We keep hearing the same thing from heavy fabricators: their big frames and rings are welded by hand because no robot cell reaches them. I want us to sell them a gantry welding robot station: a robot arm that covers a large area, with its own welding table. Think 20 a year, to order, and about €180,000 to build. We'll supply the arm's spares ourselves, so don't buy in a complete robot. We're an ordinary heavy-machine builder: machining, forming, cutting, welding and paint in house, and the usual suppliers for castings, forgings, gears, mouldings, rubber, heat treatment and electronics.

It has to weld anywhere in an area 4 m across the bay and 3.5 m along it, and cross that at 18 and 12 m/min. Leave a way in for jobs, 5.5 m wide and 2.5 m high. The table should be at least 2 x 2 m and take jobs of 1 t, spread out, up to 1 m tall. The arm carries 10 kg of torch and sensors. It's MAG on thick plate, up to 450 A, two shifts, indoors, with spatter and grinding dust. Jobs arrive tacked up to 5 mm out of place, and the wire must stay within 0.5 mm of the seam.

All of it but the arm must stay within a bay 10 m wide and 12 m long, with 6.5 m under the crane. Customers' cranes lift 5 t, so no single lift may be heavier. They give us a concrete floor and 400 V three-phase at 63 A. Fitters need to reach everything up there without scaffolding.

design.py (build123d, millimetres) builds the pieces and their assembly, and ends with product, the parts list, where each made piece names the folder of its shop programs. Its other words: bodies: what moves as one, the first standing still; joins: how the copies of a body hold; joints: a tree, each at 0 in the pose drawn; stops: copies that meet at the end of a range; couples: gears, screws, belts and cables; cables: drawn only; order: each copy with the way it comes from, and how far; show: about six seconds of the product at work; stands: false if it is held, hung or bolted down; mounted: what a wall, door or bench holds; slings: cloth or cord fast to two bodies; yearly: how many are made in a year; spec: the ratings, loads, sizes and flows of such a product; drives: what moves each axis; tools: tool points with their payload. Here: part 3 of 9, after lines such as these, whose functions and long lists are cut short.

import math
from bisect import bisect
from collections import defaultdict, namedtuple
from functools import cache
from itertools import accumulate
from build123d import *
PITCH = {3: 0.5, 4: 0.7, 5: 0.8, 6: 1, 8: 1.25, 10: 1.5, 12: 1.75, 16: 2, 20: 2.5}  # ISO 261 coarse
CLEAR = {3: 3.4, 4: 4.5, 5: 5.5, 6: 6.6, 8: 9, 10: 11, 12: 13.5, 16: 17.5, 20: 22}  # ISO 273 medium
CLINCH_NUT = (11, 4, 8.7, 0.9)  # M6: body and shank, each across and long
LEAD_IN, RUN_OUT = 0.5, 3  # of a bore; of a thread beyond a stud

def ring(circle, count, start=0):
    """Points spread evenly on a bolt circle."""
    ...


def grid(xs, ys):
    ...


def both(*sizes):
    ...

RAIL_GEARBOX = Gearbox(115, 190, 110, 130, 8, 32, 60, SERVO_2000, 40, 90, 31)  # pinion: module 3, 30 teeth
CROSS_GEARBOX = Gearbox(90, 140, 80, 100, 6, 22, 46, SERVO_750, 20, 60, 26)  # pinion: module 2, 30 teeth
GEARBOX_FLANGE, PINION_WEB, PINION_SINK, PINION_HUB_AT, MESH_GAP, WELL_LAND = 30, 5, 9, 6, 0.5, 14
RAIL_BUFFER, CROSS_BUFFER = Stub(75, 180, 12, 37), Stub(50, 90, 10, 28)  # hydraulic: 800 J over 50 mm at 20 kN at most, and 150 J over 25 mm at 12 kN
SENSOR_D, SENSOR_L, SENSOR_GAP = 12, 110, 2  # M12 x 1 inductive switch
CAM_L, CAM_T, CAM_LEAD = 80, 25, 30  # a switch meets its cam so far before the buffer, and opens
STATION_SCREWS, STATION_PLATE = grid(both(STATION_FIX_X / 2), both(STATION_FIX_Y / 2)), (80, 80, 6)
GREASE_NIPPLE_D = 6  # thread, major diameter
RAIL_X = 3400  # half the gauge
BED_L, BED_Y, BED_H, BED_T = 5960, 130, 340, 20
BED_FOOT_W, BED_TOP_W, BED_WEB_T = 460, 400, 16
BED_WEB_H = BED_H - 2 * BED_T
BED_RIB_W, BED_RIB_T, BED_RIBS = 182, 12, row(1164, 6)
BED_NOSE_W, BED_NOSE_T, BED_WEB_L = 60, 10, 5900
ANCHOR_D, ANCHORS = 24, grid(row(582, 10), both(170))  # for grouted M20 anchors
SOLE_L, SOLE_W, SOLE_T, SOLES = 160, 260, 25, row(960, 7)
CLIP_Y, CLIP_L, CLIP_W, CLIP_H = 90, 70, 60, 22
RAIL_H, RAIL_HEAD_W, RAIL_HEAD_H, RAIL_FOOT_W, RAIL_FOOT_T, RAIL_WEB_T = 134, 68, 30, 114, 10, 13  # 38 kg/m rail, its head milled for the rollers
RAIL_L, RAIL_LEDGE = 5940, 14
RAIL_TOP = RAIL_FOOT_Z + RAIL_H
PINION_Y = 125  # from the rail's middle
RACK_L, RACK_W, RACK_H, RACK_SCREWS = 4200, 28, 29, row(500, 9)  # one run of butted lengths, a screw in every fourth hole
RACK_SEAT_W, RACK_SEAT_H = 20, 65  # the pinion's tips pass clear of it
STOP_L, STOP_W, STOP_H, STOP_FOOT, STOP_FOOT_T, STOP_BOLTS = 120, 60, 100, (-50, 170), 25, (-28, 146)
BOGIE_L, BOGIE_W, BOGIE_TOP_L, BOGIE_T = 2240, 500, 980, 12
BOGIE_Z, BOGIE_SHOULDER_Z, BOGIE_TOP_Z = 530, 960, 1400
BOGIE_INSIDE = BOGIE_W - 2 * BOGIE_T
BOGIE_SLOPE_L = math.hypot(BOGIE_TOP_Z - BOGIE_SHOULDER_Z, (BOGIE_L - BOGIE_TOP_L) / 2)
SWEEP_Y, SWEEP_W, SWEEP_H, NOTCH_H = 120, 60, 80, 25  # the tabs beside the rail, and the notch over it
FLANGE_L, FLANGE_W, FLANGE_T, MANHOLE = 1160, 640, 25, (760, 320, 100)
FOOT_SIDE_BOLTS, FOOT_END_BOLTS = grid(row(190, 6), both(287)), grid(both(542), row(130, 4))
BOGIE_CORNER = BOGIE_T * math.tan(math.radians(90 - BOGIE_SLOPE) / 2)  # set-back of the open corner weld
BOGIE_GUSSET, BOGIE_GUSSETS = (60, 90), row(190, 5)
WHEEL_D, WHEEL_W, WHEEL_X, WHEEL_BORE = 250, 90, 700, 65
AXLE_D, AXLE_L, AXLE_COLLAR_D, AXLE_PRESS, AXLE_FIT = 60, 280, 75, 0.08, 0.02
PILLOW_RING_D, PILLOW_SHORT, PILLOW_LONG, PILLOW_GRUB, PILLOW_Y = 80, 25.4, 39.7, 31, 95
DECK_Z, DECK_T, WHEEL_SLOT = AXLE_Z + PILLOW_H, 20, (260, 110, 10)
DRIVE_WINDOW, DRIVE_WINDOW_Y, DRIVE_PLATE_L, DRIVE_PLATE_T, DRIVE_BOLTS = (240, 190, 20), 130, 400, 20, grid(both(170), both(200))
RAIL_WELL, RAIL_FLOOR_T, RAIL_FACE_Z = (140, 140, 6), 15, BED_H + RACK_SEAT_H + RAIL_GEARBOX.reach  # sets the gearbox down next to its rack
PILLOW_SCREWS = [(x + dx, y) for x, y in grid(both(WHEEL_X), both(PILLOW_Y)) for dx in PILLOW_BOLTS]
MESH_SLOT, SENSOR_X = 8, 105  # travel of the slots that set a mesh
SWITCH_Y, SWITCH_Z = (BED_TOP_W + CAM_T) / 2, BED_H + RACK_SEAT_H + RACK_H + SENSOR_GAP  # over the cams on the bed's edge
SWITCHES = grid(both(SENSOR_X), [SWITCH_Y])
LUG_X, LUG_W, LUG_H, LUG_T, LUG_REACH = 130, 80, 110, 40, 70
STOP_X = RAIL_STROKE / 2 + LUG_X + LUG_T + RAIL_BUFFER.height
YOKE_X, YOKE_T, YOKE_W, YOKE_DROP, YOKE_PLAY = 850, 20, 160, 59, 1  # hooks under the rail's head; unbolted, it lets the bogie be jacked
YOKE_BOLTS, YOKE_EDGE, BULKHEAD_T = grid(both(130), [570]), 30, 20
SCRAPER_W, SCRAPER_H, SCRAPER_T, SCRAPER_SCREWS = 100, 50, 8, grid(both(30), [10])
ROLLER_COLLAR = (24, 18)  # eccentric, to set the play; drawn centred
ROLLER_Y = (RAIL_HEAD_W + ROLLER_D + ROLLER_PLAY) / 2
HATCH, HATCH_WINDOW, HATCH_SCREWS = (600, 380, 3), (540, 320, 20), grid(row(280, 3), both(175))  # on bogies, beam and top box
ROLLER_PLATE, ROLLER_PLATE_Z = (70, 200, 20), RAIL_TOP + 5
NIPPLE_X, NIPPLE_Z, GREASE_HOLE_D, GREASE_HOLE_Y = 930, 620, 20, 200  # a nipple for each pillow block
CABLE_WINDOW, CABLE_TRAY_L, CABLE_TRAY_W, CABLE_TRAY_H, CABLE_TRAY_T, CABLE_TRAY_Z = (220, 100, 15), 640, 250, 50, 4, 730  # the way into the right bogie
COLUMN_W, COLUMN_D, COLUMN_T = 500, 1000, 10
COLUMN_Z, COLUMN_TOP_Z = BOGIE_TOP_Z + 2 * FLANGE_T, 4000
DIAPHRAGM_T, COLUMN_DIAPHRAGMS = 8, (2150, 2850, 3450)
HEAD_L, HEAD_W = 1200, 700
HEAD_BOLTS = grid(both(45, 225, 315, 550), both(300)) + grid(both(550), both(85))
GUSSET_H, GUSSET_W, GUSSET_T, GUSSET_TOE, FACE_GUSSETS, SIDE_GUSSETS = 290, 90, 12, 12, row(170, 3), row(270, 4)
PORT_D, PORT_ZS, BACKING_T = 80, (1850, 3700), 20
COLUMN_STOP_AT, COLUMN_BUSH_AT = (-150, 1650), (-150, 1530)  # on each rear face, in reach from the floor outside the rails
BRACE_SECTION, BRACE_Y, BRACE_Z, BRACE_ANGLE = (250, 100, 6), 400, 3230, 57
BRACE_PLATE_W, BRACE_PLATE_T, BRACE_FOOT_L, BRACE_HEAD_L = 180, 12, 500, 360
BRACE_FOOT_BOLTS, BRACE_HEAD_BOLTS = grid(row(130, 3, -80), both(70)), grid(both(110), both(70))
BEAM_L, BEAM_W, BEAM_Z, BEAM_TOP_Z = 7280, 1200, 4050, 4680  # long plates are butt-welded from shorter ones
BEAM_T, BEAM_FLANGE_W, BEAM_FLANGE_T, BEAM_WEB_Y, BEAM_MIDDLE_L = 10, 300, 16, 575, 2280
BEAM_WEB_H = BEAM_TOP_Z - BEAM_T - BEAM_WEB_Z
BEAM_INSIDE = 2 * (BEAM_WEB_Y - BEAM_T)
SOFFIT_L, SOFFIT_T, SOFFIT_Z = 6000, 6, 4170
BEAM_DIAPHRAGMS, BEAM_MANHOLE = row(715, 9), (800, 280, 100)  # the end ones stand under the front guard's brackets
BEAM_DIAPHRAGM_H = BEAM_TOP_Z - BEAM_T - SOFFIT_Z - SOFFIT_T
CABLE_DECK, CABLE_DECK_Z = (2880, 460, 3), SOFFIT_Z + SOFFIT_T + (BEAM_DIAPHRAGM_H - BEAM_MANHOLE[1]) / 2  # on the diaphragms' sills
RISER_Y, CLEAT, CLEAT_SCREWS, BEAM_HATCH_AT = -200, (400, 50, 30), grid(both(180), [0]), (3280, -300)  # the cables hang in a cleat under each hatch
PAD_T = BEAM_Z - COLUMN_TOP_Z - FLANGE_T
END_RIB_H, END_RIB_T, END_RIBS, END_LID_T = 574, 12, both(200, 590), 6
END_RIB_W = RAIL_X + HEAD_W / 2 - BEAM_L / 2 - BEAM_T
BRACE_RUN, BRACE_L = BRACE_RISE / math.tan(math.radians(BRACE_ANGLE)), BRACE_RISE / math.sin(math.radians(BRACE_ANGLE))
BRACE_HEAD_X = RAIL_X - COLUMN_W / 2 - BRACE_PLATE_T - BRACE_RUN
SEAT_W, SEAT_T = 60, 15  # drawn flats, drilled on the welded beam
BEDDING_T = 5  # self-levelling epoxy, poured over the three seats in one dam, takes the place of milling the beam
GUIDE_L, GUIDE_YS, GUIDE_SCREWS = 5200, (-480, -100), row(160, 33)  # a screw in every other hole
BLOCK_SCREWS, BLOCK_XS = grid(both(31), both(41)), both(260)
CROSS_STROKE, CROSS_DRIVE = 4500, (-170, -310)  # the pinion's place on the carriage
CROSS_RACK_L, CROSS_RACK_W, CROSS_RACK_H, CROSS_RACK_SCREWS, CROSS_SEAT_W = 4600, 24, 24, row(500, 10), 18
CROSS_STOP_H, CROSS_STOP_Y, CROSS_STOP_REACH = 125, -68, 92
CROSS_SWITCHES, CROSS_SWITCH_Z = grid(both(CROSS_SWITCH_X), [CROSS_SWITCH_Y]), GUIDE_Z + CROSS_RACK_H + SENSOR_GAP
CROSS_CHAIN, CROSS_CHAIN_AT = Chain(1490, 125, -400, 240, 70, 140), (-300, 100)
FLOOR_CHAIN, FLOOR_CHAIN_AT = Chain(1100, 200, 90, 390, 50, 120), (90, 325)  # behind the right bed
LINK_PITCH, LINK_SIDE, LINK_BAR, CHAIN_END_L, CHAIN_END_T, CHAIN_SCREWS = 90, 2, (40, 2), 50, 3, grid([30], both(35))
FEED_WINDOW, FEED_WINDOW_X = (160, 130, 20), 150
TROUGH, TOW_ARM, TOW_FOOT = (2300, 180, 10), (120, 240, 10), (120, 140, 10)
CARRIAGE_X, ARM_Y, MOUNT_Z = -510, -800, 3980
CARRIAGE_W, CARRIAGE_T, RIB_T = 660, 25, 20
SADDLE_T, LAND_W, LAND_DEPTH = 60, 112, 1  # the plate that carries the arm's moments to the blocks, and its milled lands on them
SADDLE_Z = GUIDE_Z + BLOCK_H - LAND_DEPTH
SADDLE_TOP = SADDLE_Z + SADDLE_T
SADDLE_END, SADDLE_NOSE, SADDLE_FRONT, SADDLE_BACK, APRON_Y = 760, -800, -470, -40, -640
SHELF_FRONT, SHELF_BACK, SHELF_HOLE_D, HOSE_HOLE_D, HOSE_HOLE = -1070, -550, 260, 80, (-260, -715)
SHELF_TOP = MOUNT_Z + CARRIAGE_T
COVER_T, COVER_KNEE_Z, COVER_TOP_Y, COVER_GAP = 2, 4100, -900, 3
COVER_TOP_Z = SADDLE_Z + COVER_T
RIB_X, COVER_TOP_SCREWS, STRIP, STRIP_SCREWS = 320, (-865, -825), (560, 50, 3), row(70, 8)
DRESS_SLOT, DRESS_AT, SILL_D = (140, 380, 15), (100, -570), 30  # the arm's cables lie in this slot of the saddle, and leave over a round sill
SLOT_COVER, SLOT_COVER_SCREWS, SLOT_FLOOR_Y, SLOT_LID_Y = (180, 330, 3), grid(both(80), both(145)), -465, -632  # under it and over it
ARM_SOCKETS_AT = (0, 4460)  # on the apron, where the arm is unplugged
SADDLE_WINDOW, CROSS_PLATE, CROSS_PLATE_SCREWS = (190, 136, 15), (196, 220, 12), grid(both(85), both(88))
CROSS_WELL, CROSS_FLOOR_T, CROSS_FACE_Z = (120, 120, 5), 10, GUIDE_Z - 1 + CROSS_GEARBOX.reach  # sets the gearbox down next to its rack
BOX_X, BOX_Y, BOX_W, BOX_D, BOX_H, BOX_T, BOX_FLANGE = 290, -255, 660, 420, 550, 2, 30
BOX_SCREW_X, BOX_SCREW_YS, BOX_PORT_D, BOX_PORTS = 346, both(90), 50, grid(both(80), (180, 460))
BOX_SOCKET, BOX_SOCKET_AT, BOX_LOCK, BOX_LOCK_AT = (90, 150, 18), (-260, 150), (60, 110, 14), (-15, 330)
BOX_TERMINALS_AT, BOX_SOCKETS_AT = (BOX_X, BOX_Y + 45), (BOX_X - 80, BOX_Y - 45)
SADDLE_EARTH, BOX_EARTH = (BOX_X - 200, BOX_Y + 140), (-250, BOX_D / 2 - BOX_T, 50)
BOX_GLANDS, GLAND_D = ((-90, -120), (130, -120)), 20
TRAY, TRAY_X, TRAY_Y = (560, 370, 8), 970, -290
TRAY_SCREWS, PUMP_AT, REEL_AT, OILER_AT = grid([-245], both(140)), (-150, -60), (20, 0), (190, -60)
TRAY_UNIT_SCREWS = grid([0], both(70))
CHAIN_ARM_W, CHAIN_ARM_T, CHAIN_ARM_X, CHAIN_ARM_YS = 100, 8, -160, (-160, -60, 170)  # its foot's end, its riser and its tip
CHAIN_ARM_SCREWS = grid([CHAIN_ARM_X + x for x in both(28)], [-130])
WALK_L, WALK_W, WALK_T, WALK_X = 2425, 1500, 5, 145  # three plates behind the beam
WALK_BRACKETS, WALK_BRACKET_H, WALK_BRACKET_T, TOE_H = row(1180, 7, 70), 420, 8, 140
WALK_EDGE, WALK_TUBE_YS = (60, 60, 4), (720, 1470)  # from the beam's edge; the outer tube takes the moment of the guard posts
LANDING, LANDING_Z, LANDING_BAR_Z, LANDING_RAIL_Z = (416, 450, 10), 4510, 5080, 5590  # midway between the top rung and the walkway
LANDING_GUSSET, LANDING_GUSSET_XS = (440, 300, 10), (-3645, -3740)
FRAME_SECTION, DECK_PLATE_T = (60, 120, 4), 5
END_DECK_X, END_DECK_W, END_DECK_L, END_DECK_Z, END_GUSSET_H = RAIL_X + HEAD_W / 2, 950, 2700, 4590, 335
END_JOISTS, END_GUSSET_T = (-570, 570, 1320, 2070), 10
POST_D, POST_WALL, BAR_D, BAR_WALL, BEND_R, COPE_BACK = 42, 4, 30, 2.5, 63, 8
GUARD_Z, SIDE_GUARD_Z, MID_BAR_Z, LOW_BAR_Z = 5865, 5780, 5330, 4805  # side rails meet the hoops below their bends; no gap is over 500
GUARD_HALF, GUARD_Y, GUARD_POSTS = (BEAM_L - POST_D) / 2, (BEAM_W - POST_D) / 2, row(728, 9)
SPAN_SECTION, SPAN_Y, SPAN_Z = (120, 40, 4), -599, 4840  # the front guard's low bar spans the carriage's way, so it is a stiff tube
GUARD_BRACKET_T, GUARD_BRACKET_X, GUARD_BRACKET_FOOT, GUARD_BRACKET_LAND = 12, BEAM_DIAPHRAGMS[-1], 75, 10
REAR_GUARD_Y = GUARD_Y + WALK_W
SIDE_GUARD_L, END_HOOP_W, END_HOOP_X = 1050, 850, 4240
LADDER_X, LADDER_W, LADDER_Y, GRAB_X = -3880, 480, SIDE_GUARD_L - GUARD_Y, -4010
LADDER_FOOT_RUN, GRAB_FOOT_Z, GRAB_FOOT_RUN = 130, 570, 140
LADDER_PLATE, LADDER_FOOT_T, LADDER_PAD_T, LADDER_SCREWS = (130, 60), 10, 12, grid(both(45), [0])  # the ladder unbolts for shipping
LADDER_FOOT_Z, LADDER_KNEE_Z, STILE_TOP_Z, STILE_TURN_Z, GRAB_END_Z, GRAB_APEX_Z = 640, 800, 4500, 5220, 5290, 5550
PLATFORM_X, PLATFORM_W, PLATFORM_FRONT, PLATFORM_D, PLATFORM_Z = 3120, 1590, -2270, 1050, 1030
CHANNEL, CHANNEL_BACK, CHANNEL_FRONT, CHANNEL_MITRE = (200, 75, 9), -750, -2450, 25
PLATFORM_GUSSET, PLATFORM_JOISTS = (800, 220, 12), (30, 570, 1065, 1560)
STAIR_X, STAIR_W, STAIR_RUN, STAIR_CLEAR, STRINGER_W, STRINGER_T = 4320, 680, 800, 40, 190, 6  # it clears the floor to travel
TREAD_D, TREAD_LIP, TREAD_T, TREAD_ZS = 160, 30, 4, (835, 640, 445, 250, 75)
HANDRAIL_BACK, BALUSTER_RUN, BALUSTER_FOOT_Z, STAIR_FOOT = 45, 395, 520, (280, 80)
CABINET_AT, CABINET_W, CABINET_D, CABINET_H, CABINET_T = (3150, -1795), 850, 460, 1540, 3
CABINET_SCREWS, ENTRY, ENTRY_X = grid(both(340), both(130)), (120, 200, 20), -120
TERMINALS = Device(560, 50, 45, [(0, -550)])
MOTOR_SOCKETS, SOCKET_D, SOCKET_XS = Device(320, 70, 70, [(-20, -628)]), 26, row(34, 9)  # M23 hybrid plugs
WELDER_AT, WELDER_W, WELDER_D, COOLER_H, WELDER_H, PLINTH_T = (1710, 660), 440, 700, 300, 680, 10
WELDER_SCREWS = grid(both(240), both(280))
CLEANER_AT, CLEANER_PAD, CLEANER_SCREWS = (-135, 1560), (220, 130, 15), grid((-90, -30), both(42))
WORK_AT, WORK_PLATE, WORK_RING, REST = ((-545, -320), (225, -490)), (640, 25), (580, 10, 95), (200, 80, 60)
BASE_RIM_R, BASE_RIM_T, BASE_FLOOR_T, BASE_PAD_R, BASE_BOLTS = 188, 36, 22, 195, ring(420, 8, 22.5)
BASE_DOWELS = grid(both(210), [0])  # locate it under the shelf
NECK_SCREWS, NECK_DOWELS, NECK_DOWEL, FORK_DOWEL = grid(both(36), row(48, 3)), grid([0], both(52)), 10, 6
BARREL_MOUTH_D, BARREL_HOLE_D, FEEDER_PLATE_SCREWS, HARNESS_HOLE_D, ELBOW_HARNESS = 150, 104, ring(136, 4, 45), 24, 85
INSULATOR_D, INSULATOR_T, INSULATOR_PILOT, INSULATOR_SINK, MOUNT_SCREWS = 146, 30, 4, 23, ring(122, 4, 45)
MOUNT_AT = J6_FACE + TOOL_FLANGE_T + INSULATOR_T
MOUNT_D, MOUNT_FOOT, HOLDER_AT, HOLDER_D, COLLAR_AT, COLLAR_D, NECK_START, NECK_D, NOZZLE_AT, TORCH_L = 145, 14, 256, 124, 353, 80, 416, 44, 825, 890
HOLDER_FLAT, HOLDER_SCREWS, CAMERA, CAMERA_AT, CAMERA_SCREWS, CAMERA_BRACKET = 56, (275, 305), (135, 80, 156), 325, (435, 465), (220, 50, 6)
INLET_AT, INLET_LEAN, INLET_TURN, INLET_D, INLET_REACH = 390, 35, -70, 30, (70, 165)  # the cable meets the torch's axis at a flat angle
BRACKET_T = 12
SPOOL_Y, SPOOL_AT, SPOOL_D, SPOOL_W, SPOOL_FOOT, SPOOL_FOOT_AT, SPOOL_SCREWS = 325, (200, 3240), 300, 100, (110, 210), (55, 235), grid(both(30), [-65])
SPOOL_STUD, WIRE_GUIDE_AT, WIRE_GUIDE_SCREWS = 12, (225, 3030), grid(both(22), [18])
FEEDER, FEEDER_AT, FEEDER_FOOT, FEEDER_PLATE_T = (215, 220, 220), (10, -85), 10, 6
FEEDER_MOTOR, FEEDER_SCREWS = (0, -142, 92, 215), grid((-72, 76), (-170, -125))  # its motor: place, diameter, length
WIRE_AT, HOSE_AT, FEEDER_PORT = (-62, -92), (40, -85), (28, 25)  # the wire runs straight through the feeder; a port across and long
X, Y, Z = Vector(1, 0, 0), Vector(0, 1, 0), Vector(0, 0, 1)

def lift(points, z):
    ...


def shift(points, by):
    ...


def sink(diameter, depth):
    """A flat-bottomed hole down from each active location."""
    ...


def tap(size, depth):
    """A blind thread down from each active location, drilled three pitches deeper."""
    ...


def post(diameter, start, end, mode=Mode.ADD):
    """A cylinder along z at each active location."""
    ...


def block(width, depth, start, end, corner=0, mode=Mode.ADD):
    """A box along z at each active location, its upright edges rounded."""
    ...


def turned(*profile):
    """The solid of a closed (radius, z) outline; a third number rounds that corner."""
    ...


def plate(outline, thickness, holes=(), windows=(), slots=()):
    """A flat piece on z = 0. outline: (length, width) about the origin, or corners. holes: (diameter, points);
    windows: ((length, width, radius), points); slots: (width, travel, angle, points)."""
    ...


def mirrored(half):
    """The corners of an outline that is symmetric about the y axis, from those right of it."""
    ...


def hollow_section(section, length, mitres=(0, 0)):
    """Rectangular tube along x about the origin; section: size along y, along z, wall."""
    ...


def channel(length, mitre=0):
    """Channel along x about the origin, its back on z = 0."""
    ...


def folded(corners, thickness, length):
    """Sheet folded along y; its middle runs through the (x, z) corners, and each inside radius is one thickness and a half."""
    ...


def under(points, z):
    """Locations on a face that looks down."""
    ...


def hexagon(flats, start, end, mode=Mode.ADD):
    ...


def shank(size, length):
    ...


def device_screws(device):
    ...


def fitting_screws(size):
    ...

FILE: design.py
@cache
def make_cleaner_cylinders():
    """The air motor, clamp cylinder, filter and spray bottle of the torch cleaner; x and y along the column's face, z out of it."""
    with BuildPart() as part:
        for x, y, diameter, height in ((135, 400, 140, 265), (275, 620, 140, 205), (300, 380, 120, 200), (5, 190, 70, 130)):
            with Locations(Plane((x, y, 110), x_dir=X, z_dir=Y)):
                add(turned((0, 0), (0.4 * diameter, 0), (diameter / 2, 15), (diameter / 2, height - 15), (0.4 * diameter, height), (0, height)))
        with Locations((-10, 370)):
            post(160, 60, 130)
        with Locations(Plane((0, 330, 110), z_dir=Vector(290, 330, 0))):
            post(40, 0, 440)
        with Locations(Plane((5, 300, 110), z_dir=Y)):
            post(30, 0, 40)
        with Locations(Plane((290, 560, 110), z_dir=Y)):
            post(50, 0, 80)
    return part.part


@cache
def make_cleaner_bowl():
    with BuildPart() as part:
        with Locations((280, 320, 110)):
            Sphere(100, rotation=(90, 0, 0))
        split(bisect_by=Plane((0, 380, 0), z_dir=-Y))
    return part.part


@cache
def make_cleaner_stand():
    with BuildPart() as part:
        block(*CLEANER_PAD[:2], 0, 12, 8)
        with Locations((55, 0)):
            block(95, 110, 12, 70, 10)
        with Locations((55, 190)):
            block(95, 440, 14, 60, 10)
        with Locations((200, 580)):
            block(330, 400, 14, 30, 60)
        with Locations((390, 625)):
            block(88, 210, 20, 170, 15)
        with Locations(*lift(CLEANER_SCREWS, 12)):
            sink(CLEAR[8], 12)
        add(make_cleaner_cylinders(), mode=Mode.SUBTRACT)
    return part.part


def torch_flutes(start, end):
    """Ways for the screws of the collision mount."""
    with Locations(*MOUNT_SCREWS):
        post(26, start, end, Mode.SUBTRACT)


@cache
def make_collision_mount():
    with BuildPart() as part:
        post(MOUNT_D, MOUNT_AT, HOLDER_AT)
        chamfer(part.edges().sort_by(Axis.Z)[-1], 6)
        torch_flutes(MOUNT_AT + MOUNT_FOOT, HOLDER_AT)
        with Locations(*lift(MOUNT_SCREWS, MOUNT_AT + MOUNT_FOOT)):
            sink(CLEAR[8], MOUNT_FOOT)
    return part.part


TORCH_INLET = Pos(0, 0, INLET_AT) * Rot(0, 0, INLET_TURN) * Rot(0, 180 - INLET_LEAN, 0)


@cache
def make_torch_holder():
    with BuildPart() as part:
        post(HOLDER_D, HOLDER_AT, COLLAR_AT)
        chamfer(part.edges().sort_by(Axis.Z)[-1], 16)
        torch_flutes(HOLDER_AT, COLLAR_AT)
        split(bisect_by=Plane((HOLDER_FLAT, 0, 0), z_dir=-X))
        with Locations(TORCH_INLET):
            post(INLET_D, *INLET_REACH)
        with Locations(*[Plane((HOLDER_FLAT, 0, z), z_dir=X) for z in HOLDER_SCREWS]):
            sink(6, 14)
    return part.part


@cache
def make_torch_collar():
    rim, waist, step = COLLAR_D / 2, COLLAR_D / 2 - 8, (NECK_START - COLLAR_AT) / 5
    return turned((0, COLLAR_AT), *[(r, COLLAR_AT + k * step) for k, r in enumerate((waist, rim, waist, rim, rim, NECK_D / 2 + 4))], (0, NECK_START))


@cache
def make_torch_neck():
    return turned((3, NECK_START), (NECK_D / 2, NECK_START), (NECK_D / 2 - 4, NOZZLE_AT), (3, NOZZLE_AT))


@cache
def make_torch_nozzle():
    """Gas nozzle round the contact tip."""
    return turned((0.6, NOZZLE_AT), (16, NOZZLE_AT), (16, TORCH_L - 25), (10, TORCH_L), (8, TORCH_L), (12, NOZZLE_AT + 15), (4, NOZZLE_AT + 15), (3, TORCH_L), (0.6, TORCH_L))


@cache
def make_seam_camera():
    reach, width, height = CAMERA
    back = HOLDER_FLAT + CAMERA_BRACKET[2]
    with BuildPart() as part:
        with Locations((back + reach / 2, 0)):
            block(reach, width, CAMERA_AT, CAMERA_AT + height, 8)
            with Locations(*lift(grid(both(reach / 4), [0]), CAMERA_AT + height)):
                sink(34, 5)  # the laser's and the lens's window
            post(22, CAMERA_AT - 30, CAMERA_AT)
        with Locations(*[Plane((back, 0, z), z_dir=-X) for z in CAMERA_SCREWS]):
            sink(6, 14)
    return part.part


@cache
def make_wire_feeder():
    """Four-roll feeder behind z = 0, its motor reaching forward."""
    tall, wide, long = FEEDER
    x, y, diameter, length = FEEDER_MOTOR
    with BuildPart() as part:
        with Locations(FEEDER_AT):
            block(tall, wide, -FEEDER_FOOT - long, -FEEDER_FOOT)
        chamfer(part.edges(), 14)
        with Locations((x, y)):
            post(diameter, -FEEDER_FOOT, length)
        fillet(part.edges().sort_by(Axis.Z)[-1], 14)
        with Locations(WIRE_AT, HOSE_AT):
            post(FEEDER_PORT[0], -FEEDER_FOOT - long - FEEDER_PORT[1], -FEEDER_FOOT - long)
        with Locations(WIRE_AT):
            post(FEEDER_PORT[0], -FEEDER_FOOT, FEEDER_PORT[1])
        with Locations(*FEEDER_SCREWS):
            post(20, -FEEDER_FOOT, 0)
            sink(6, 14)
    return part.part


@cache
def make_spool_hub():
    with BuildPart() as part:
        shank(SPOOL_STUD, BRACKET_T)
        post(90, 0, 9.8)
        post(50.6, 0, SPOOL_W + 24)
        post(110, SPOOL_W + 10.2, SPOOL_W + 24)
        hexagon(14, SPOOL_W + 12, SPOOL_W + 24, Mode.SUBTRACT)
    return part.part


@cache
def make_wire_spool():
    rim, wound, near, far = SPOOL_D / 2, SPOOL_D / 2 - 22, 10, SPOOL_W + 10
    return turned((25.5, near), (rim, near), (rim, near + 6), (wound, near + 6), (wound, far - 6), (rim, far - 6), (rim, far), (25.5, far))


@cache
def make_conduit_holder():
    """The conduit's socket, along y."""
    with BuildPart() as part:
        block(58, 56, 0, 6, 6)
        block(24, 24, 6, 60)
        with Locations(Plane((0, 0, 60), z_dir=Y)):
            add(turned((7, -30), (16, -30), (16, -22), (45, -18), (45, -12), (16, -8), (16, 30), (7, 30)))
            post(14, -30, 30, Mode.SUBTRACT)
        with Locations(*lift(WIRE_GUIDE_SCREWS, 6)):
            sink(CLEAR[6], 6)
    return part.part


@cache
def make_workpiece():
    """A ring that is being welded to its base plate."""
    (base, thick), (across, wall, height) = WORK_PLATE, WORK_RING
    return turned((across / 2 - 60, 0), (base / 2, 0), (base / 2, thick), (across / 2, thick), (across / 2, thick + height),
                  (across / 2 - wall, thick + height), (across / 2 - wall, thick), (across / 2 - 60, thick))


def gusset(width, height, thickness, toe=GUSSET_TOE):
    """A triangular plate with blunt tips, its square corner at the origin and below it."""
    return plate([(0, 0), (width, 0), (width, -toe), (toe, -height), (0, -height)], thickness)


# ======== Tracks
def make_bed_foot():
    return plate((BED_L, BED_FOOT_W), BED_T, [(ANCHOR_D, ANCHORS)])


def make_bed_web():
    return plate((BED_WEB_L, BED_WEB_H), BED_WEB_T)


def make_bed_top():
    return plate((BED_L, BED_TOP_W), BED_T, [(16, [(side * (STOP_X + x), PINION_Y) for side in (-1, 1) for x in STOP_BOLTS])])


def make_bed_rib():
    snipe, half = BED_RIB_T, BED_WEB_H / 2
    return plate([(snipe, -half), (BED_RIB_W, -half), (BED_RIB_W, half), (snipe, half), (0, half - snipe), (0, snipe - half)], BED_RIB_T)


def make_bed_nose():
    return plate((BED_NOSE_W, BED_WEB_H), BED_NOSE_T)


def make_sole_plate():
    return plate((SOLE_L, SOLE_W), SOLE_T, [(16, grid([0], both(CLIP_Y)))])


def make_rack_seat():
    with BuildPart() as part:
        block(RACK_L, RACK_SEAT_W, 0, RACK_SEAT_H)
        with Locations(*lift(grid(RACK_SCREWS, [0]), RACK_SEAT_H)):
            tap(8, 18)
    return part.part


def make_rail_cam():
    return plate((CAM_L, SWITCH_Z - SENSOR_GAP - BED_H + BED_T), CAM_T)


def make_end_stop():
    """Its face on x = 0."""
    with BuildPart() as part:
        with Locations((STOP_L / 2, 0)):
            block(STOP_L, STOP_W, 0, STOP_H)
    return part.part


def make_stop_foot():
    front, back = STOP_FOOT
    return plate([(front, -STOP_W / 2), (back, -STOP_W / 2), (back, STOP_W / 2), (front, STOP_W / 2)], STOP_FOOT_T, [(CLEAR[16], grid(STOP_BOLTS, [0]))])


TROUGH_END = TROUGH[0] / 2 - 100  # where the floor chain is fixed


def make_chain_trough():
    length, width, thickness = TROUGH
    return plate((length, width), thickness, [(6, shift(CHAIN_SCREWS, (TROUGH_END, 0))), (CLEAR[12], grid(both(length / 2 - 30), both(width / 2 - 15)))])


# ======== Bogies
def make_bogie_side():
    return plate(mirrored([(BOGIE_L / 2, BOGIE_Z), (BOGIE_L / 2, BOGIE_SHOULDER_Z), (BOGIE_TOP_L / 2, BOGIE_TOP_Z)]), BOGIE_T,
                 [(GREASE_NIPPLE_D, grid(both(NIPPLE_X), [NIPPLE_Z]))])


def bogie_end(*windows):
    notch, tab = SWEEP_Y - SWEEP_W / 2, SWEEP_Y + SWEEP_W / 2
    return plate(mirrored([(notch, BOGIE_Z + NOTCH_H), (notch, BOGIE_Z - SWEEP_H + NOTCH_H), (tab, BOGIE_Z - SWEEP_H + NOTCH_H), (tab, BOGIE_Z),
                           (BOGIE_INSIDE / 2, BOGIE_Z), (BOGIE_INSIDE / 2, BOGIE_SHOULDER_Z - BOGIE_CORNER)]), BOGIE_T, windows=windows)


def make_bogie_end():
    return bogie_end()


CABLE_WINDOW_Z = CABLE_TRAY_Z + 5 + CABLE_WINDOW[1] / 2
CABLE_TRAY_CORNERS = [(side * CABLE_TRAY_W / 2, z) for side, z in ((-1, CABLE_TRAY_H), (-1, -CABLE_TRAY_T / 2), (1, -CABLE_TRAY_T / 2), (1, CABLE_TRAY_H))]


def make_bogie_cable_end():
    return bogie_end((CABLE_WINDOW, [(0, CABLE_WINDOW_Z)]))


def make_cable_tray():
    return folded(CABLE_TRAY_CORNERS, CABLE_TRAY_T, CABLE_TRAY_L)


def make_bogie_slope():
    return plate((BOGIE_SLOPE_L - BOGIE_CORNER, BOGIE_INSIDE), BOGIE_T)


def make_bogie_rear_slope():
    """The rail motor comes out through its window."""
    return plate((BOGIE_SLOPE_L - BOGIE_CORNER, BOGIE_INSIDE), BOGIE_T, [(6, HATCH_SCREWS)], [(HATCH_WINDOW, [(0, 0)])])


def make_hatch():
    return plate(HATCH[:2], HATCH[2], [(CLEAR[6], HATCH_SCREWS)])


def make_bogie_deck():
    return plate((BOGIE_L - 2 * BOGIE_T, BOGIE_INSIDE), DECK_T, [(16, PILLOW_SCREWS)],
                 [(WHEEL_SLOT, grid(both(WHEEL_X), [0])), (DRIVE_WINDOW, [(0, DRIVE_WINDOW_Y)])])


def make_bogie_flange():
    return plate((FLANGE_L, FLANGE_W), FLANGE_T, [(CLEAR[20], FOOT_SIDE_BOLTS), (20, FOOT_END_BOLTS)], [(MANHOLE, [(0, 0)])])


def make_bogie_gusset():
    return gusset(*BOGIE_GUSSET, GUSSET_T)


SCRAPER_Z = RAIL_TOP + SCRAPER_H / 2


def make_bulkhead():
    return plate(mirrored([(ROLLER_PLATE[1] / 2 + BULKHEAD_T, ROLLER_PLATE_Z), (BOGIE_INSIDE / 2, BOGIE_Z + 20), (BOGIE_INSIDE / 2, DECK_Z)]), BULKHEAD_T,
                 [(CLEAR[16], YOKE_BOLTS), (GREASE_HOLE_D, grid(both(GREASE_HOLE_Y), [NIPPLE_Z]))])


def make_guide_yoke():
    head, chin, (across, up) = RAIL_HEAD_W / 2 + YOKE_PLAY, RAIL_TOP - RAIL_HEAD_H - YOKE_PLAY, YOKE_BOLTS[1]
    return plate(mirrored([(head, RAIL_TOP + 5), (head, chin), (head - RAIL_LEDGE, chin), (head - RAIL_LEDGE, RAIL_TOP - YOKE_DROP), (YOKE_W / 2, RAIL_TOP - YOKE_DROP),
                           (YOKE_W / 2, RAIL_TOP - 20), (across + YOKE_EDGE, up - YOKE_EDGE), (across + YOKE_EDGE, up + YOKE_EDGE)]),
                 YOKE_T, [(6, shift(SCRAPER_SCREWS, (0, SCRAPER_Z))), (16, YOKE_BOLTS)])


def make_scraper():
    return plate((SCRAPER_W, SCRAPER_H), SCRAPER_T, [(CLEAR[6], SCRAPER_SCREWS)])


def make_roller_plate():
    return plate(ROLLER_PLATE[:2], ROLLER_PLATE[2], [(ROLLER_COLLAR[0], grid([0], both(ROLLER_Y)))])


def make_drive_bearer():
    return plate((DRIVE_PLATE_L, BOGIE_INSIDE), DRIVE_PLATE_T, [(16, DRIVE_BOLTS)], [(DRIVE_WINDOW, [(0, DRIVE_WINDOW_Y)])])


def well_mouth(section):
    width, height, wall = section
    return width - 2 * wall, height - 2 * wall, wall


def well_floor(section, thickness, box):
    """The gearbox stands on it; it is as much wider than its tube as the weld needs."""
    return plate((section[0] + WELL_LAND, section[1]), thickness, [(box.pilot + 0.3, [(0, 0)]), (CLEAR[box.screw], ring(box.circle, 4, 45))])


def make_drive_plate():
    return plate((DRIVE_PLATE_L, BOGIE_INSIDE - 2 * MESH_SLOT), DRIVE_PLATE_T, [(SENSOR_D, SWITCHES)], [(well_mouth(RAIL_WELL), [(0, PINION_Y)])],
                 [(CLEAR[16], MESH_SLOT, 90, DRIVE_BOLTS)])


def make_rail_well():
    return hollow_section(RAIL_WELL, BOGIE_Z - DRIVE_PLATE_T - RAIL_FACE_Z)


def make_rail_well_floor():
    return well_floor(RAIL_WELL, RAIL_FLOOR_T, RAIL_GEARBOX)


def make_buffer_lug():
    return plate([(-LUG_W / 2, 0), (LUG_W / 2, 0), (LUG_W / 2, -LUG_H), (-LUG_W / 2, -LUG_H)], LUG_T, [(RAIL_BUFFER.stud, [(0, -LUG_REACH)])])


def make_wheel():
    with BuildPart() as part:
        post(WHEEL_D, -WHEEL_W / 2, WHEEL_W / 2)
        chamfer(part.edges().filter_by(GeomType.CIRCLE), 3)
        Hole(WHEEL_BORE / 2)
        chamfer(part.edges().filter_by(GeomType.CIRCLE).sort_by(SortBy.RADIUS)[:2], 1)
    return part.part


AXLE_SHOULDER = PILLOW_Y - PILLOW_SHORT


def make_axle():
    with BuildPart() as part:
        post(AXLE_D - AXLE_FIT, -AXLE_L / 2, AXLE_L / 2)
        chamfer(part.edges().filter_by(GeomType.CIRCLE), 1)
        post(WHEEL_BORE + AXLE_PRESS, -AXLE_SHOULDER, WHEEL_W / 2)
        post(AXLE_COLLAR_D, WHEEL_W / 2, AXLE_SHOULDER)
    return part.part


TOW_Z = TROUGH[2] + FLOOR_CHAIN.end_z  # top of the foot that draws the floor chain


def make_tow_arm():
    return plate(TOW_ARM[:2], TOW_ARM[2])


def make_tow_foot():
    return plate(TOW_FOOT[:2], TOW_FOOT[2], [(6, CHAIN_SCREWS)])


# ======== Columns and braces
BRACE_FOOT_HOLES = [(side * BRACE_Y + across, BRACE_Z + up) for side in (-1, 1) for up, across in BRACE_FOOT_BOLTS]


def column_wall(width, holes=()):
    return plate([(-width / 2, COLUMN_Z), (width / 2, COLUMN_Z), (width / 2, COLUMN_TOP_Z), (-width / 2, COLUMN_TOP_Z)], COLUMN_T, holes)


def make_column_outer_wall():
    return column_wall(COLUMN_D)


def make_column_inner_wall():
    return column_wall(COLUMN_D, [(PORT_D, grid([0], PORT_ZS)), (CLEAR[16], BRACE_FOOT_HOLES)])


def make_column_face():
    return column_wall(COLUMN_W - 2 * COLUMN_T)

def make_column_rear_face():
    return column_wall(COLUMN_W - 2 * COLUMN_T, [(4, shift(STATION_SCREWS, COLUMN_STOP_AT)), (HARNESS_HOLE_D, [COLUMN_BUSH_AT])])


def make_column_diaphragm():
    return plate((COLUMN_D - 2 * COLUMN_T, COLUMN_W - 2 * COLUMN_T), DIAPHRAGM_T, windows=[(MANHOLE, [(0, 0)])])


def make_column_foot():
    return plate((FLANGE_L, FLANGE_W), FLANGE_T, [(CLEAR[20], FOOT_SIDE_BOLTS + FOOT_END_BOLTS)], [(MANHOLE, [(0, 0)])])


def make_column_head():
    return plate((HEAD_L, HEAD_W), FLANGE_T, [(CLEAR[20], HEAD_BOLTS)], [(MANHOLE, [(0, 0)])])


def make_column_gusset():
    return gusset(GUSSET_W, GUSSET_H, GUSSET_T)


def make_brace_backing():
    ups = [up for up, _ in BRACE_FOOT_BOLTS]
    low, high, half = min(ups) - 30, max(ups) + 30, BRACE_PLATE_W / 2 - 2
    return plate([(low, -half), (high, -half), (high, half), (low, half)], BACKING_T, [(16, BRACE_FOOT_BOLTS)])


def make_brace():
    return hollow_section(BRACE_SECTION, BRACE_L, (BRACE_ANGLE, BRACE_ANGLE - 90))


def make_brace_foot():
    return plate((BRACE_FOOT_L, BRACE_PLATE_W), BRACE_PLATE_T, [(CLEAR[16], BRACE_FOOT_BOLTS), (CLEAR[10], [(0, 0)])])  # the middle hole vents the tube


def make_brace_head():
    return plate((BRACE_HEAD_L, BRACE_PLATE_W), BRACE_PLATE_T, [(CLEAR[16], BRACE_HEAD_BOLTS)])


def make_cleaner_pad():
    return plate(CLEANER_PAD[:2], CLEANER_PAD[2], [(8, CLEANER_SCREWS)])


# ======== Beam: each half of a wide flat runs from the butt weld at x = 0
def beam_half(width, thickness, *openings):
    return plate([(0, -width / 2), (BEAM_L / 2, -width / 2), (BEAM_L / 2, width / 2), (0, width / 2)], thickness, *openings)


def make_beam_top_middle():
    return plate((BEAM_MIDDLE_L, BEAM_W), BEAM_T, [(6, shift(CHAIN_SCREWS, CROSS_CHAIN_AT))], [(FEED_WINDOW, grid(both(FEED_WINDOW_X), CROSS_CHAIN_AT[1:]))])


BEAM_TOP_X = (BEAM_L + BEAM_MIDDLE_L) / 4


def make_beam_top():
    hatch = (BEAM_HATCH_AT[0] - BEAM_TOP_X, BEAM_HATCH_AT[1])
    return plate(((BEAM_L - BEAM_MIDDLE_L) / 2, BEAM_W), BEAM_T, [(6, shift(HATCH_SCREWS, hatch))], [(HATCH_WINDOW, [hatch])])


def make_beam_web():
    return beam_half(BEAM_WEB_H, BEAM_T)


BEAM_FLANGE_Y = (BEAM_W - BEAM_FLANGE_W) / 2


def make_beam_flange():
    return beam_half(BEAM_FLANGE_W, BEAM_FLANGE_T, [(16, shift(BRACE_HEAD_BOLTS, (BRACE_HEAD_X, BRACE_Y - BEAM_FLANGE_Y)))])


def make_soffit():
    return plate((SOFFIT_L, BEAM_INSIDE), SOFFIT_T)


def make_beam_diaphragm():
    return plate((BEAM_INSIDE, BEAM_DIAPHRAGM_H), DIAPHRAGM_T, windows=[(BEAM_MANHOLE, [(0, 0)])])


def make_cable_deck():
    return plate(CABLE_DECK[:2], CABLE_DECK[2])


def make_beam_end():
    return plate((BEAM_W, BEAM_TOP_Z - BEAM_Z), BEAM_T)


def make_beam_pad():
    return plate((HEAD_L, HEAD_W), PAD_T, [(20, HEAD_BOLTS), (8, [(-RISER_Y, x) for x, _ in CLEAT_SCREWS])], [(MANHOLE, [(0, 0)])])


def make_end_rib():
    return plate((END_RIB_W, END_RIB_H), END_RIB_T)


def make_end_lid():
    return plate((END_RIB_W, BEAM_W), END_LID_T)


def make_guide_seat():
    return plate((GUIDE_L, SEAT_W), SEAT_T, [(8, grid(GUIDE_SCREWS, [0]))])


def make_guide_bedding():
    return plate((GUIDE_L, SEAT_W), BEDDING_T, [(CLEAR[8], grid(GUIDE_SCREWS, [0]))])


def make_cross_rack_seat():
    return plate((CROSS_RACK_L, CROSS_SEAT_W), SEAT_T, [(6, grid(CROSS_RACK_SCREWS, [0]))])


def make_rack_bedding():
    return plate((CROSS_RACK_L, CROSS_SEAT_W), BEDDING_T, [(CLEAR[6], grid(CROSS_RACK_SCREWS, [0]))])


def make_cross_cam():
    return plate((CAM_L, CROSS_SWITCH_Z - SENSOR_GAP - BEAM_TOP_Z), CAM_T)


def make_cross_stop():
    """Its face on x = 0."""
    with BuildPart() as part:
        with Locations((STOP_L / 2, 0)):
            block(STOP_L, STOP_W, 0, CROSS_STOP_H)
        with Locations(Plane((0, 0, CROSS_STOP_REACH), z_dir=-X)):
            tap(CROSS_BUFFER.stud, CROSS_BUFFER.stud_length + RUN_OUT)
    return part.part


def make_welder_plinth():
    return plate((WELDER_W + 100, WELDER_D), PLINTH_T, [(8, WELDER_SCREWS)])


# ======== Carriage: x from the axis of J1, y and z as on the beam
CARRIAGE_BLOCKS = grid(BLOCK_XS, GUIDE_YS)
BOX_SCREWS = shift(grid(both(BOX_SCREW_X), BOX_SCREW_YS), (BOX_X, BOX_Y))
APRON_FRONT = APRON_Y - CARRIAGE_T


def saddle_blank():
    half = CARRIAGE_W / 2
    return plate([(-half, SADDLE_NOSE), (half, SADDLE_NOSE), (half, SADDLE_FRONT), (SADDLE_END, SADDLE_FRONT), (SADDLE_END, SADDLE_BACK), (-half, SADDLE_BACK)],
                 SADDLE_T, windows=[(SADDLE_WINDOW, [CROSS_DRIVE]), (DRESS_SLOT, [DRESS_AT])])


def make_saddle():
    with BuildPart() as part:
        add(saddle_blank())
        with Locations(*grid([0], GUIDE_YS)):
            block(3 * SADDLE_END, LAND_W, 0, LAND_DEPTH, mode=Mode.SUBTRACT)
        with Locations(*lift([p for at in CARRIAGE_BLOCKS for p in shift(BLOCK_SCREWS, at)], SADDLE_T)):
            sink(CLEAR[10], SADDLE_T)
        with Locations(*lift(shift(CROSS_PLATE_SCREWS, CROSS_DRIVE), SADDLE_T)):
            sink(8, 22)
            sink(8 - PITCH[8], SADDLE_T)
        with Locations(*lift(shift(TRAY_SCREWS, (TRAY_X, TRAY_Y)) + CHAIN_ARM_SCREWS, SADDLE_T)):
            tap(8, 20)
        with Locations(*lift([*BOX_SCREWS, SADDLE_EARTH], SADDLE_T)):
            tap(6, 16)
        with Locations(*lift(shift(device_screws(TERMINALS), BOX_TERMINALS_AT) + shift(device_screws(MOTOR_SOCKETS), BOX_SOCKETS_AT)
                             + shift(SLOT_COVER_SCREWS, (DRESS_AT[0], SLOT_LID_Y)), SADDLE_T), *under(shift(SLOT_COVER_SCREWS, (DRESS_AT[0], SLOT_FLOOR_Y)), 0)):
            tap(5, 12)
    return part.part


def make_slot_cover():
    return plate(SLOT_COVER[:2], SLOT_COVER[2], [(CLEAR[5], SLOT_COVER_SCREWS)])


def make_slot_sill():
    with BuildPart() as part:
        post(SILL_D, *both(DRESS_SLOT[0] / 2 - 5))
    return part.part


def make_apron():
    """y up, as on the beam."""
    with BuildPart() as part:
        add(plate(mirrored([(CARRIAGE_W / 2, SHELF_TOP), (CARRIAGE_W / 2, SADDLE_Z)]), CARRIAGE_T))
        with Locations(*lift(shift(device_screws(MOTOR_SOCKETS), ARM_SOCKETS_AT), CARRIAGE_T)):
            tap(5, 12)
    return part.part


def make_shelf():
    half = CARRIAGE_W / 2
    with BuildPart() as part:
        add(plate([(-half, SHELF_FRONT), (half, SHELF_FRONT), (half, SHELF_BACK), (-half, SHELF_BACK)], CARRIAGE_T,
                  [(SHELF_HOLE_D, [(0, ARM_Y)]), (CLEAR[16], shift(BASE_BOLTS, (0, ARM_Y))), (HOSE_HOLE_D, [HOSE_HOLE])]))
        with Locations(*under(shift(BASE_DOWELS, (0, ARM_Y)), 0)):
            sink(NECK_DOWEL, 16)
        with Locations(*[Plane((x, SHELF_FRONT, CARRIAGE_T / 2), z_dir=-Y) for x in STRIP_SCREWS]):
            tap(6, 14)
    return part.part


def make_carriage_rib():
    """x as y on the beam, y up."""
    top, inset = SADDLE_Z, 3 * COVER_T
    with BuildPart() as part:
        add(plate([(APRON_FRONT, SHELF_TOP), (APRON_FRONT, top), (COVER_TOP_Y + inset, top), (SHELF_FRONT + 1, COVER_KNEE_Z - inset), (SHELF_FRONT + 1, SHELF_TOP)], RIB_T))
        with Locations(*[Plane((y, top, RIB_T / 2), z_dir=Y) for y in COVER_TOP_SCREWS]):
            tap(5, 12)
    return part.part


COVER_CORNERS = [(SHELF_FRONT - COVER_T / 2, MOUNT_Z), (SHELF_FRONT - COVER_T / 2, COVER_KNEE_Z),
                 (COVER_TOP_Y, COVER_TOP_Z - COVER_T / 2), (SADDLE_NOSE - COVER_GAP, COVER_TOP_Z - COVER_T / 2)]


def make_carriage_cover():
    """x as y on the beam."""
    with BuildPart() as part:
        add(folded(COVER_CORNERS, COVER_T, CARRIAGE_W))
        with Locations(*[Plane((SHELF_FRONT, y, MOUNT_Z + CARRIAGE_T / 2), z_dir=X) for y in STRIP_SCREWS]):
            sink(CLEAR[6], COVER_T)
        with Locations(*lift(grid(COVER_TOP_SCREWS, both(RIB_X)), COVER_TOP_Z)):
            sink(CLEAR[5], COVER_T)
    return part.part


def make_cover_strip():
    return plate(STRIP[:2], STRIP[2], [(CLEAR[6], grid(STRIP_SCREWS, [(CARRIAGE_T - STRIP[1]) / 2]))])


def make_cross_plate():
    return plate(CROSS_PLATE[:2], CROSS_PLATE[2], [(SENSOR_D, CROSS_SWITCHES)], [(well_mouth(CROSS_WELL), [(0, 0)])], [(CLEAR[8], MESH_SLOT / 2, 90, CROSS_PLATE_SCREWS)])


def make_cross_well():
    return hollow_section(CROSS_WELL, SADDLE_TOP - CROSS_FACE_Z)


def make_cross_well_floor():
    return well_floor(CROSS_WELL, CROSS_FLOOR_T, CROSS_GEARBOX)


CHAIN_ARM_CORNERS = [(y, z) for ys, z in ((CHAIN_ARM_YS[:2], SADDLE_TOP + CHAIN_ARM_T / 2), (CHAIN_ARM_YS[1:], BEAM_TOP_Z + CROSS_CHAIN.end_z - CHAIN_ARM_T / 2)) for y in ys]


def make_chain_arm():
    """Holds the chain's moving end at the height of its upper run; x as y on the beam."""
    end = (CROSS_CHAIN_AT[0] + CROSS_CHAIN.end_x - CARRIAGE_X, CROSS_CHAIN_AT[1])
    with BuildPart() as part:
        add(folded(CHAIN_ARM_CORNERS, CHAIN_ARM_T, CHAIN_ARM_W))
        for points, size, (_, z) in ((CHAIN_ARM_SCREWS, CLEAR[8], CHAIN_ARM_CORNERS[0]), (shift(CHAIN_SCREWS, end), 6, CHAIN_ARM_CORNERS[-1])):
            with Locations(*[(y, CHAIN_ARM_X - x, z + CHAIN_ARM_T / 2) for x, y in points]):
                sink(size, CHAIN_ARM_T)
    return part.part


BOX_FRONT_CORNERS = [((BOX_T - BOX_D) / 2, 0), ((BOX_T - BOX_D) / 2, BOX_H - BOX_T / 2), (BOX_D / 2, BOX_H - BOX_T / 2)]
BOX_SIDE_CORNERS = [(-BOX_T / 2, BOX_H), (-BOX_T / 2, BOX_T / 2), (BOX_FLANGE, BOX_T / 2)]


def make_box_front():
    """Front and top of the carriage's box; x as y on the beam."""
    with BuildPart() as part:
        add(folded(BOX_FRONT_CORNERS, BOX_T, BOX_W - 2 * BOX_T))
        for size, at in ((BOX_SOCKET, BOX_SOCKET_AT), (BOX_LOCK, BOX_LOCK_AT)):
            with Locations(*[Plane((-BOX_D / 2, -x, z), z_dir=-X) for x, z in shift(fitting_screws(size), at)]):
                sink(CLEAR[4], BOX_T)
            with Locations(Plane((-BOX_D / 2, -at[0], at[1]), z_dir=-X)):
                sink(GLAND_D + 0.5, BOX_T)
        with Locations(*[(y, -x, BOX_H) for x, y in BOX_GLANDS]):
            sink(GLAND_D + 0.5, BOX_T)
    return part.part


def make_box_side():
    """Its outside on x = 0, its foot toward +x."""
    with BuildPart() as part:
        add(folded(BOX_SIDE_CORNERS, BOX_T, BOX_D))
        with Locations(*lift(grid([BOX_SCREW_X - BOX_W / 2], BOX_SCREW_YS), BOX_T)):
            sink(CLEAR[6], BOX_T)
        with Locations(*[Plane((0, y, z), z_dir=X) for y, z in BOX_PORTS]):
            sink(BOX_PORT_D, BOX_T)
    return part.part


def make_box_back():
    return plate((BOX_W - 2 * BOX_T, BOX_H - BOX_T), BOX_T, [(CLINCH_NUT[2], HATCH_SCREWS)], [(HATCH_WINDOW, [(0, 0)])])


def make_tray():
    return plate(TRAY[:2], TRAY[2], [(CLEAR[8], TRAY_SCREWS), (6, [p for at in (PUMP_AT, REEL_AT, OILER_AT) for p in shift(TRAY_UNIT_SCREWS, at)])])


# ======== Walkway, platforms and stair
def make_walkway_plate():
    return plate((WALK_L, WALK_W), WALK_T)


def make_walkway_bracket():
    """From the beam's web, under the lip of its top; notched for the two tubes."""
    lip, top = BEAM_W / 2 - BEAM_WEB_Y, -WALK_T
    tip, (width, height, _) = lip + WALK_W, WALK_EDGE
    near, far = (lip + WALK_TUBE_YS[0] + y for y in both(width / 2))
    return plate([(0, -BEAM_T), (lip, -BEAM_T), (lip, top), (near, top), (near, top - height), (far, top - height), (far, top), (tip - width, top),
                  (tip - width, top - height), (tip, top - height), (tip, top - height - 30), (0, top - WALK_BRACKET_H)], WALK_BRACKET_T)


def make_walkway_edge():
    return hollow_section(WALK_EDGE, WALK_L)


def make_toe_board():
    return plate((WALK_L, TOE_H), WALK_T)


def make_landing():
    return plate(LANDING[:2], LANDING[2])


def make_landing_gusset():
    return gusset(*LANDING_GUSSET)


def make_landing_toe_board():
    return plate((LANDING[0], TOE_H), WALK_T)


def make_guard_bracket():
    """x as y on the beam, y up."""
    edge, (width, height, _), land = -BEAM_W / 2, SPAN_SECTION, GUARD_BRACKET_LAND
    inner, outer, top = edge + GUARD_BRACKET_FOOT, SPAN_Y - width / 2 - land, SPAN_Z + height + land
    return plate([(inner, BEAM_TOP_Z), (inner, top), (outer, top), (outer, SPAN_Z - land), (edge, BEAM_TOP_Z)], GUARD_BRACKET_T)


def make_ladder_foot():
    return plate(LADDER_PLATE, LADDER_FOOT_T, [(CLEAR[10], LADDER_SCREWS)])


def make_ladder_pad():
    return plate(LADDER_PLATE, LADDER_PAD_T, [(10, LADDER_SCREWS)])


def make_stop_plate():
    return plate(STATION_PLATE[:2], STATION_PLATE[2], [(4, STATION_SCREWS)])


def make_end_deck():
    return plate((END_DECK_W, END_DECK_L), DECK_PLATE_T)


def make_end_bearer():
    return hollow_section(FRAME_SECTION, END_DECK_L)


def make_end_joist():
    return hollow_section(FRAME_SECTION, END_DECK_W - 2 * FRAME_SECTION[0])


def make_end_gusset():
    return gusset(END_DECK_W - FRAME_SECTION[0], END_GUSSET_H, END_GUSSET_T)


def make_platform_deck():
    at = (CABINET_AT[0] + CABINET_D / 2 - PLATFORM_X - PLATFORM_W / 2, CABINET_AT[1] - PLATFORM_FRONT - PLATFORM_D / 2)
    return plate((PLATFORM_W, PLATFORM_D), DECK_PLATE_T, [(CLEAR[8], shift([(y, -x) for x, y in CABINET_SCREWS], at))],
                 [((ENTRY[1], ENTRY[0], ENTRY[2]), shift([(0, -ENTRY_X)], at))])


def make_platform_bearer():
    return hollow_section(FRAME_SECTION, PLATFORM_W)


def make_platform_joist():
    return hollow_section(FRAME_SECTION, PLATFORM_D - 2 * FRAME_SECTION[0])


def make_inner_channel():
    return channel(CHANNEL_BACK - CHANNEL_FRONT, -CHANNEL_MITRE)


def make_outer_channel():
    return channel(CHANNEL_BACK - CHANNEL_FRONT, CHANNEL_MITRE)


def make_platform_gusset():
    width, height, thickness = PLATFORM_GUSSET
    return plate([(0, 0), (width, 0), (width, -height / 3), (width - height, -height), (0, GUSSET_TOE * 2 - height)], thickness)


STAIR_PITCH = math.atan2(PLATFORM_Z - STAIR_CLEAR, STAIR_RUN)
STRINGER_FOOT = STRINGER_W / math.sin(STAIR_PITCH)
TREAD_CORNERS = [(side * (TREAD_D - TREAD_T) / 2, z) for side, z in ((-1, -TREAD_LIP), (-1, -TREAD_T / 2), (1, -TREAD_T / 2), (1, -TREAD_LIP))]


def make_stringer():
    return plate([(0, PLATFORM_Z), (STAIR_RUN, STAIR_CLEAR), (STAIR_RUN - STRINGER_FOOT, STAIR_CLEAR), (0, PLATFORM_Z - STRINGER_W / math.cos(STAIR_PITCH))], STRINGER_T)


def make_stair_foot():
    return plate(STAIR_FOOT, STRINGER_T)


def make_tread():
    return folded(TREAD_CORNERS, TREAD_T, STAIR_W - STRINGER_T)


# ======== Guards, ladder and handrails: bent tubes by their corners, in x and z
LADDER_WALL, HOOP_FACE, LADDER_NEAR_Y = -RAIL_X - COLUMN_W / 2, -GUARD_HALF - POST_D / 2, LADDER_Y - LADDER_W
LADDER_END, LADDER_TOP_END = (x - LADDER_PAD_T - LADDER_FOOT_T for x in (LADDER_WALL, HOOP_FACE))
LANDING_END, GATE_POST_AT = WALK_BRACKETS[0] - WALK_BRACKET_T / 2, Vector(WALK_X - GUARD_HALF, REAR_GUARD_Y - SIDE_GUARD_L)
GATE_SPAN = Vector(-GUARD_HALF, LADDER_Y) - GATE_POST_AT
LADDER_FOOT = [(LADDER_END, LADDER_FOOT_Z), (LADDER_WALL - LADDER_FOOT_RUN, LADDER_FOOT_Z), (LADDER_X, LADDER_KNEE_Z)]
GUARD_HOOP = [(GUARD_HALF, BEAM_TOP_Z), (GUARD_HALF, GUARD_Z), (0, GUARD_Z)]
SIDE_HOOP = [(SIDE_GUARD_L, BEAM_TOP_Z), (SIDE_GUARD_L, SIDE_GUARD_Z), (SIDE_GUARD_L / 3, SIDE_GUARD_Z)]
END_HOOP = mirrored([(END_HOOP_W / 2, END_DECK_Z), (END_HOOP_W / 2, GUARD_Z)])
NEAR_STILE = [*LADDER_FOOT, (LADDER_X, STILE_TOP_Z), (LADDER_END, STILE_TOP_Z)]
FAR_STILE = [*LADDER_FOOT, (LADDER_X, STILE_TURN_Z), (LADDER_TOP_END, STILE_TURN_Z)]
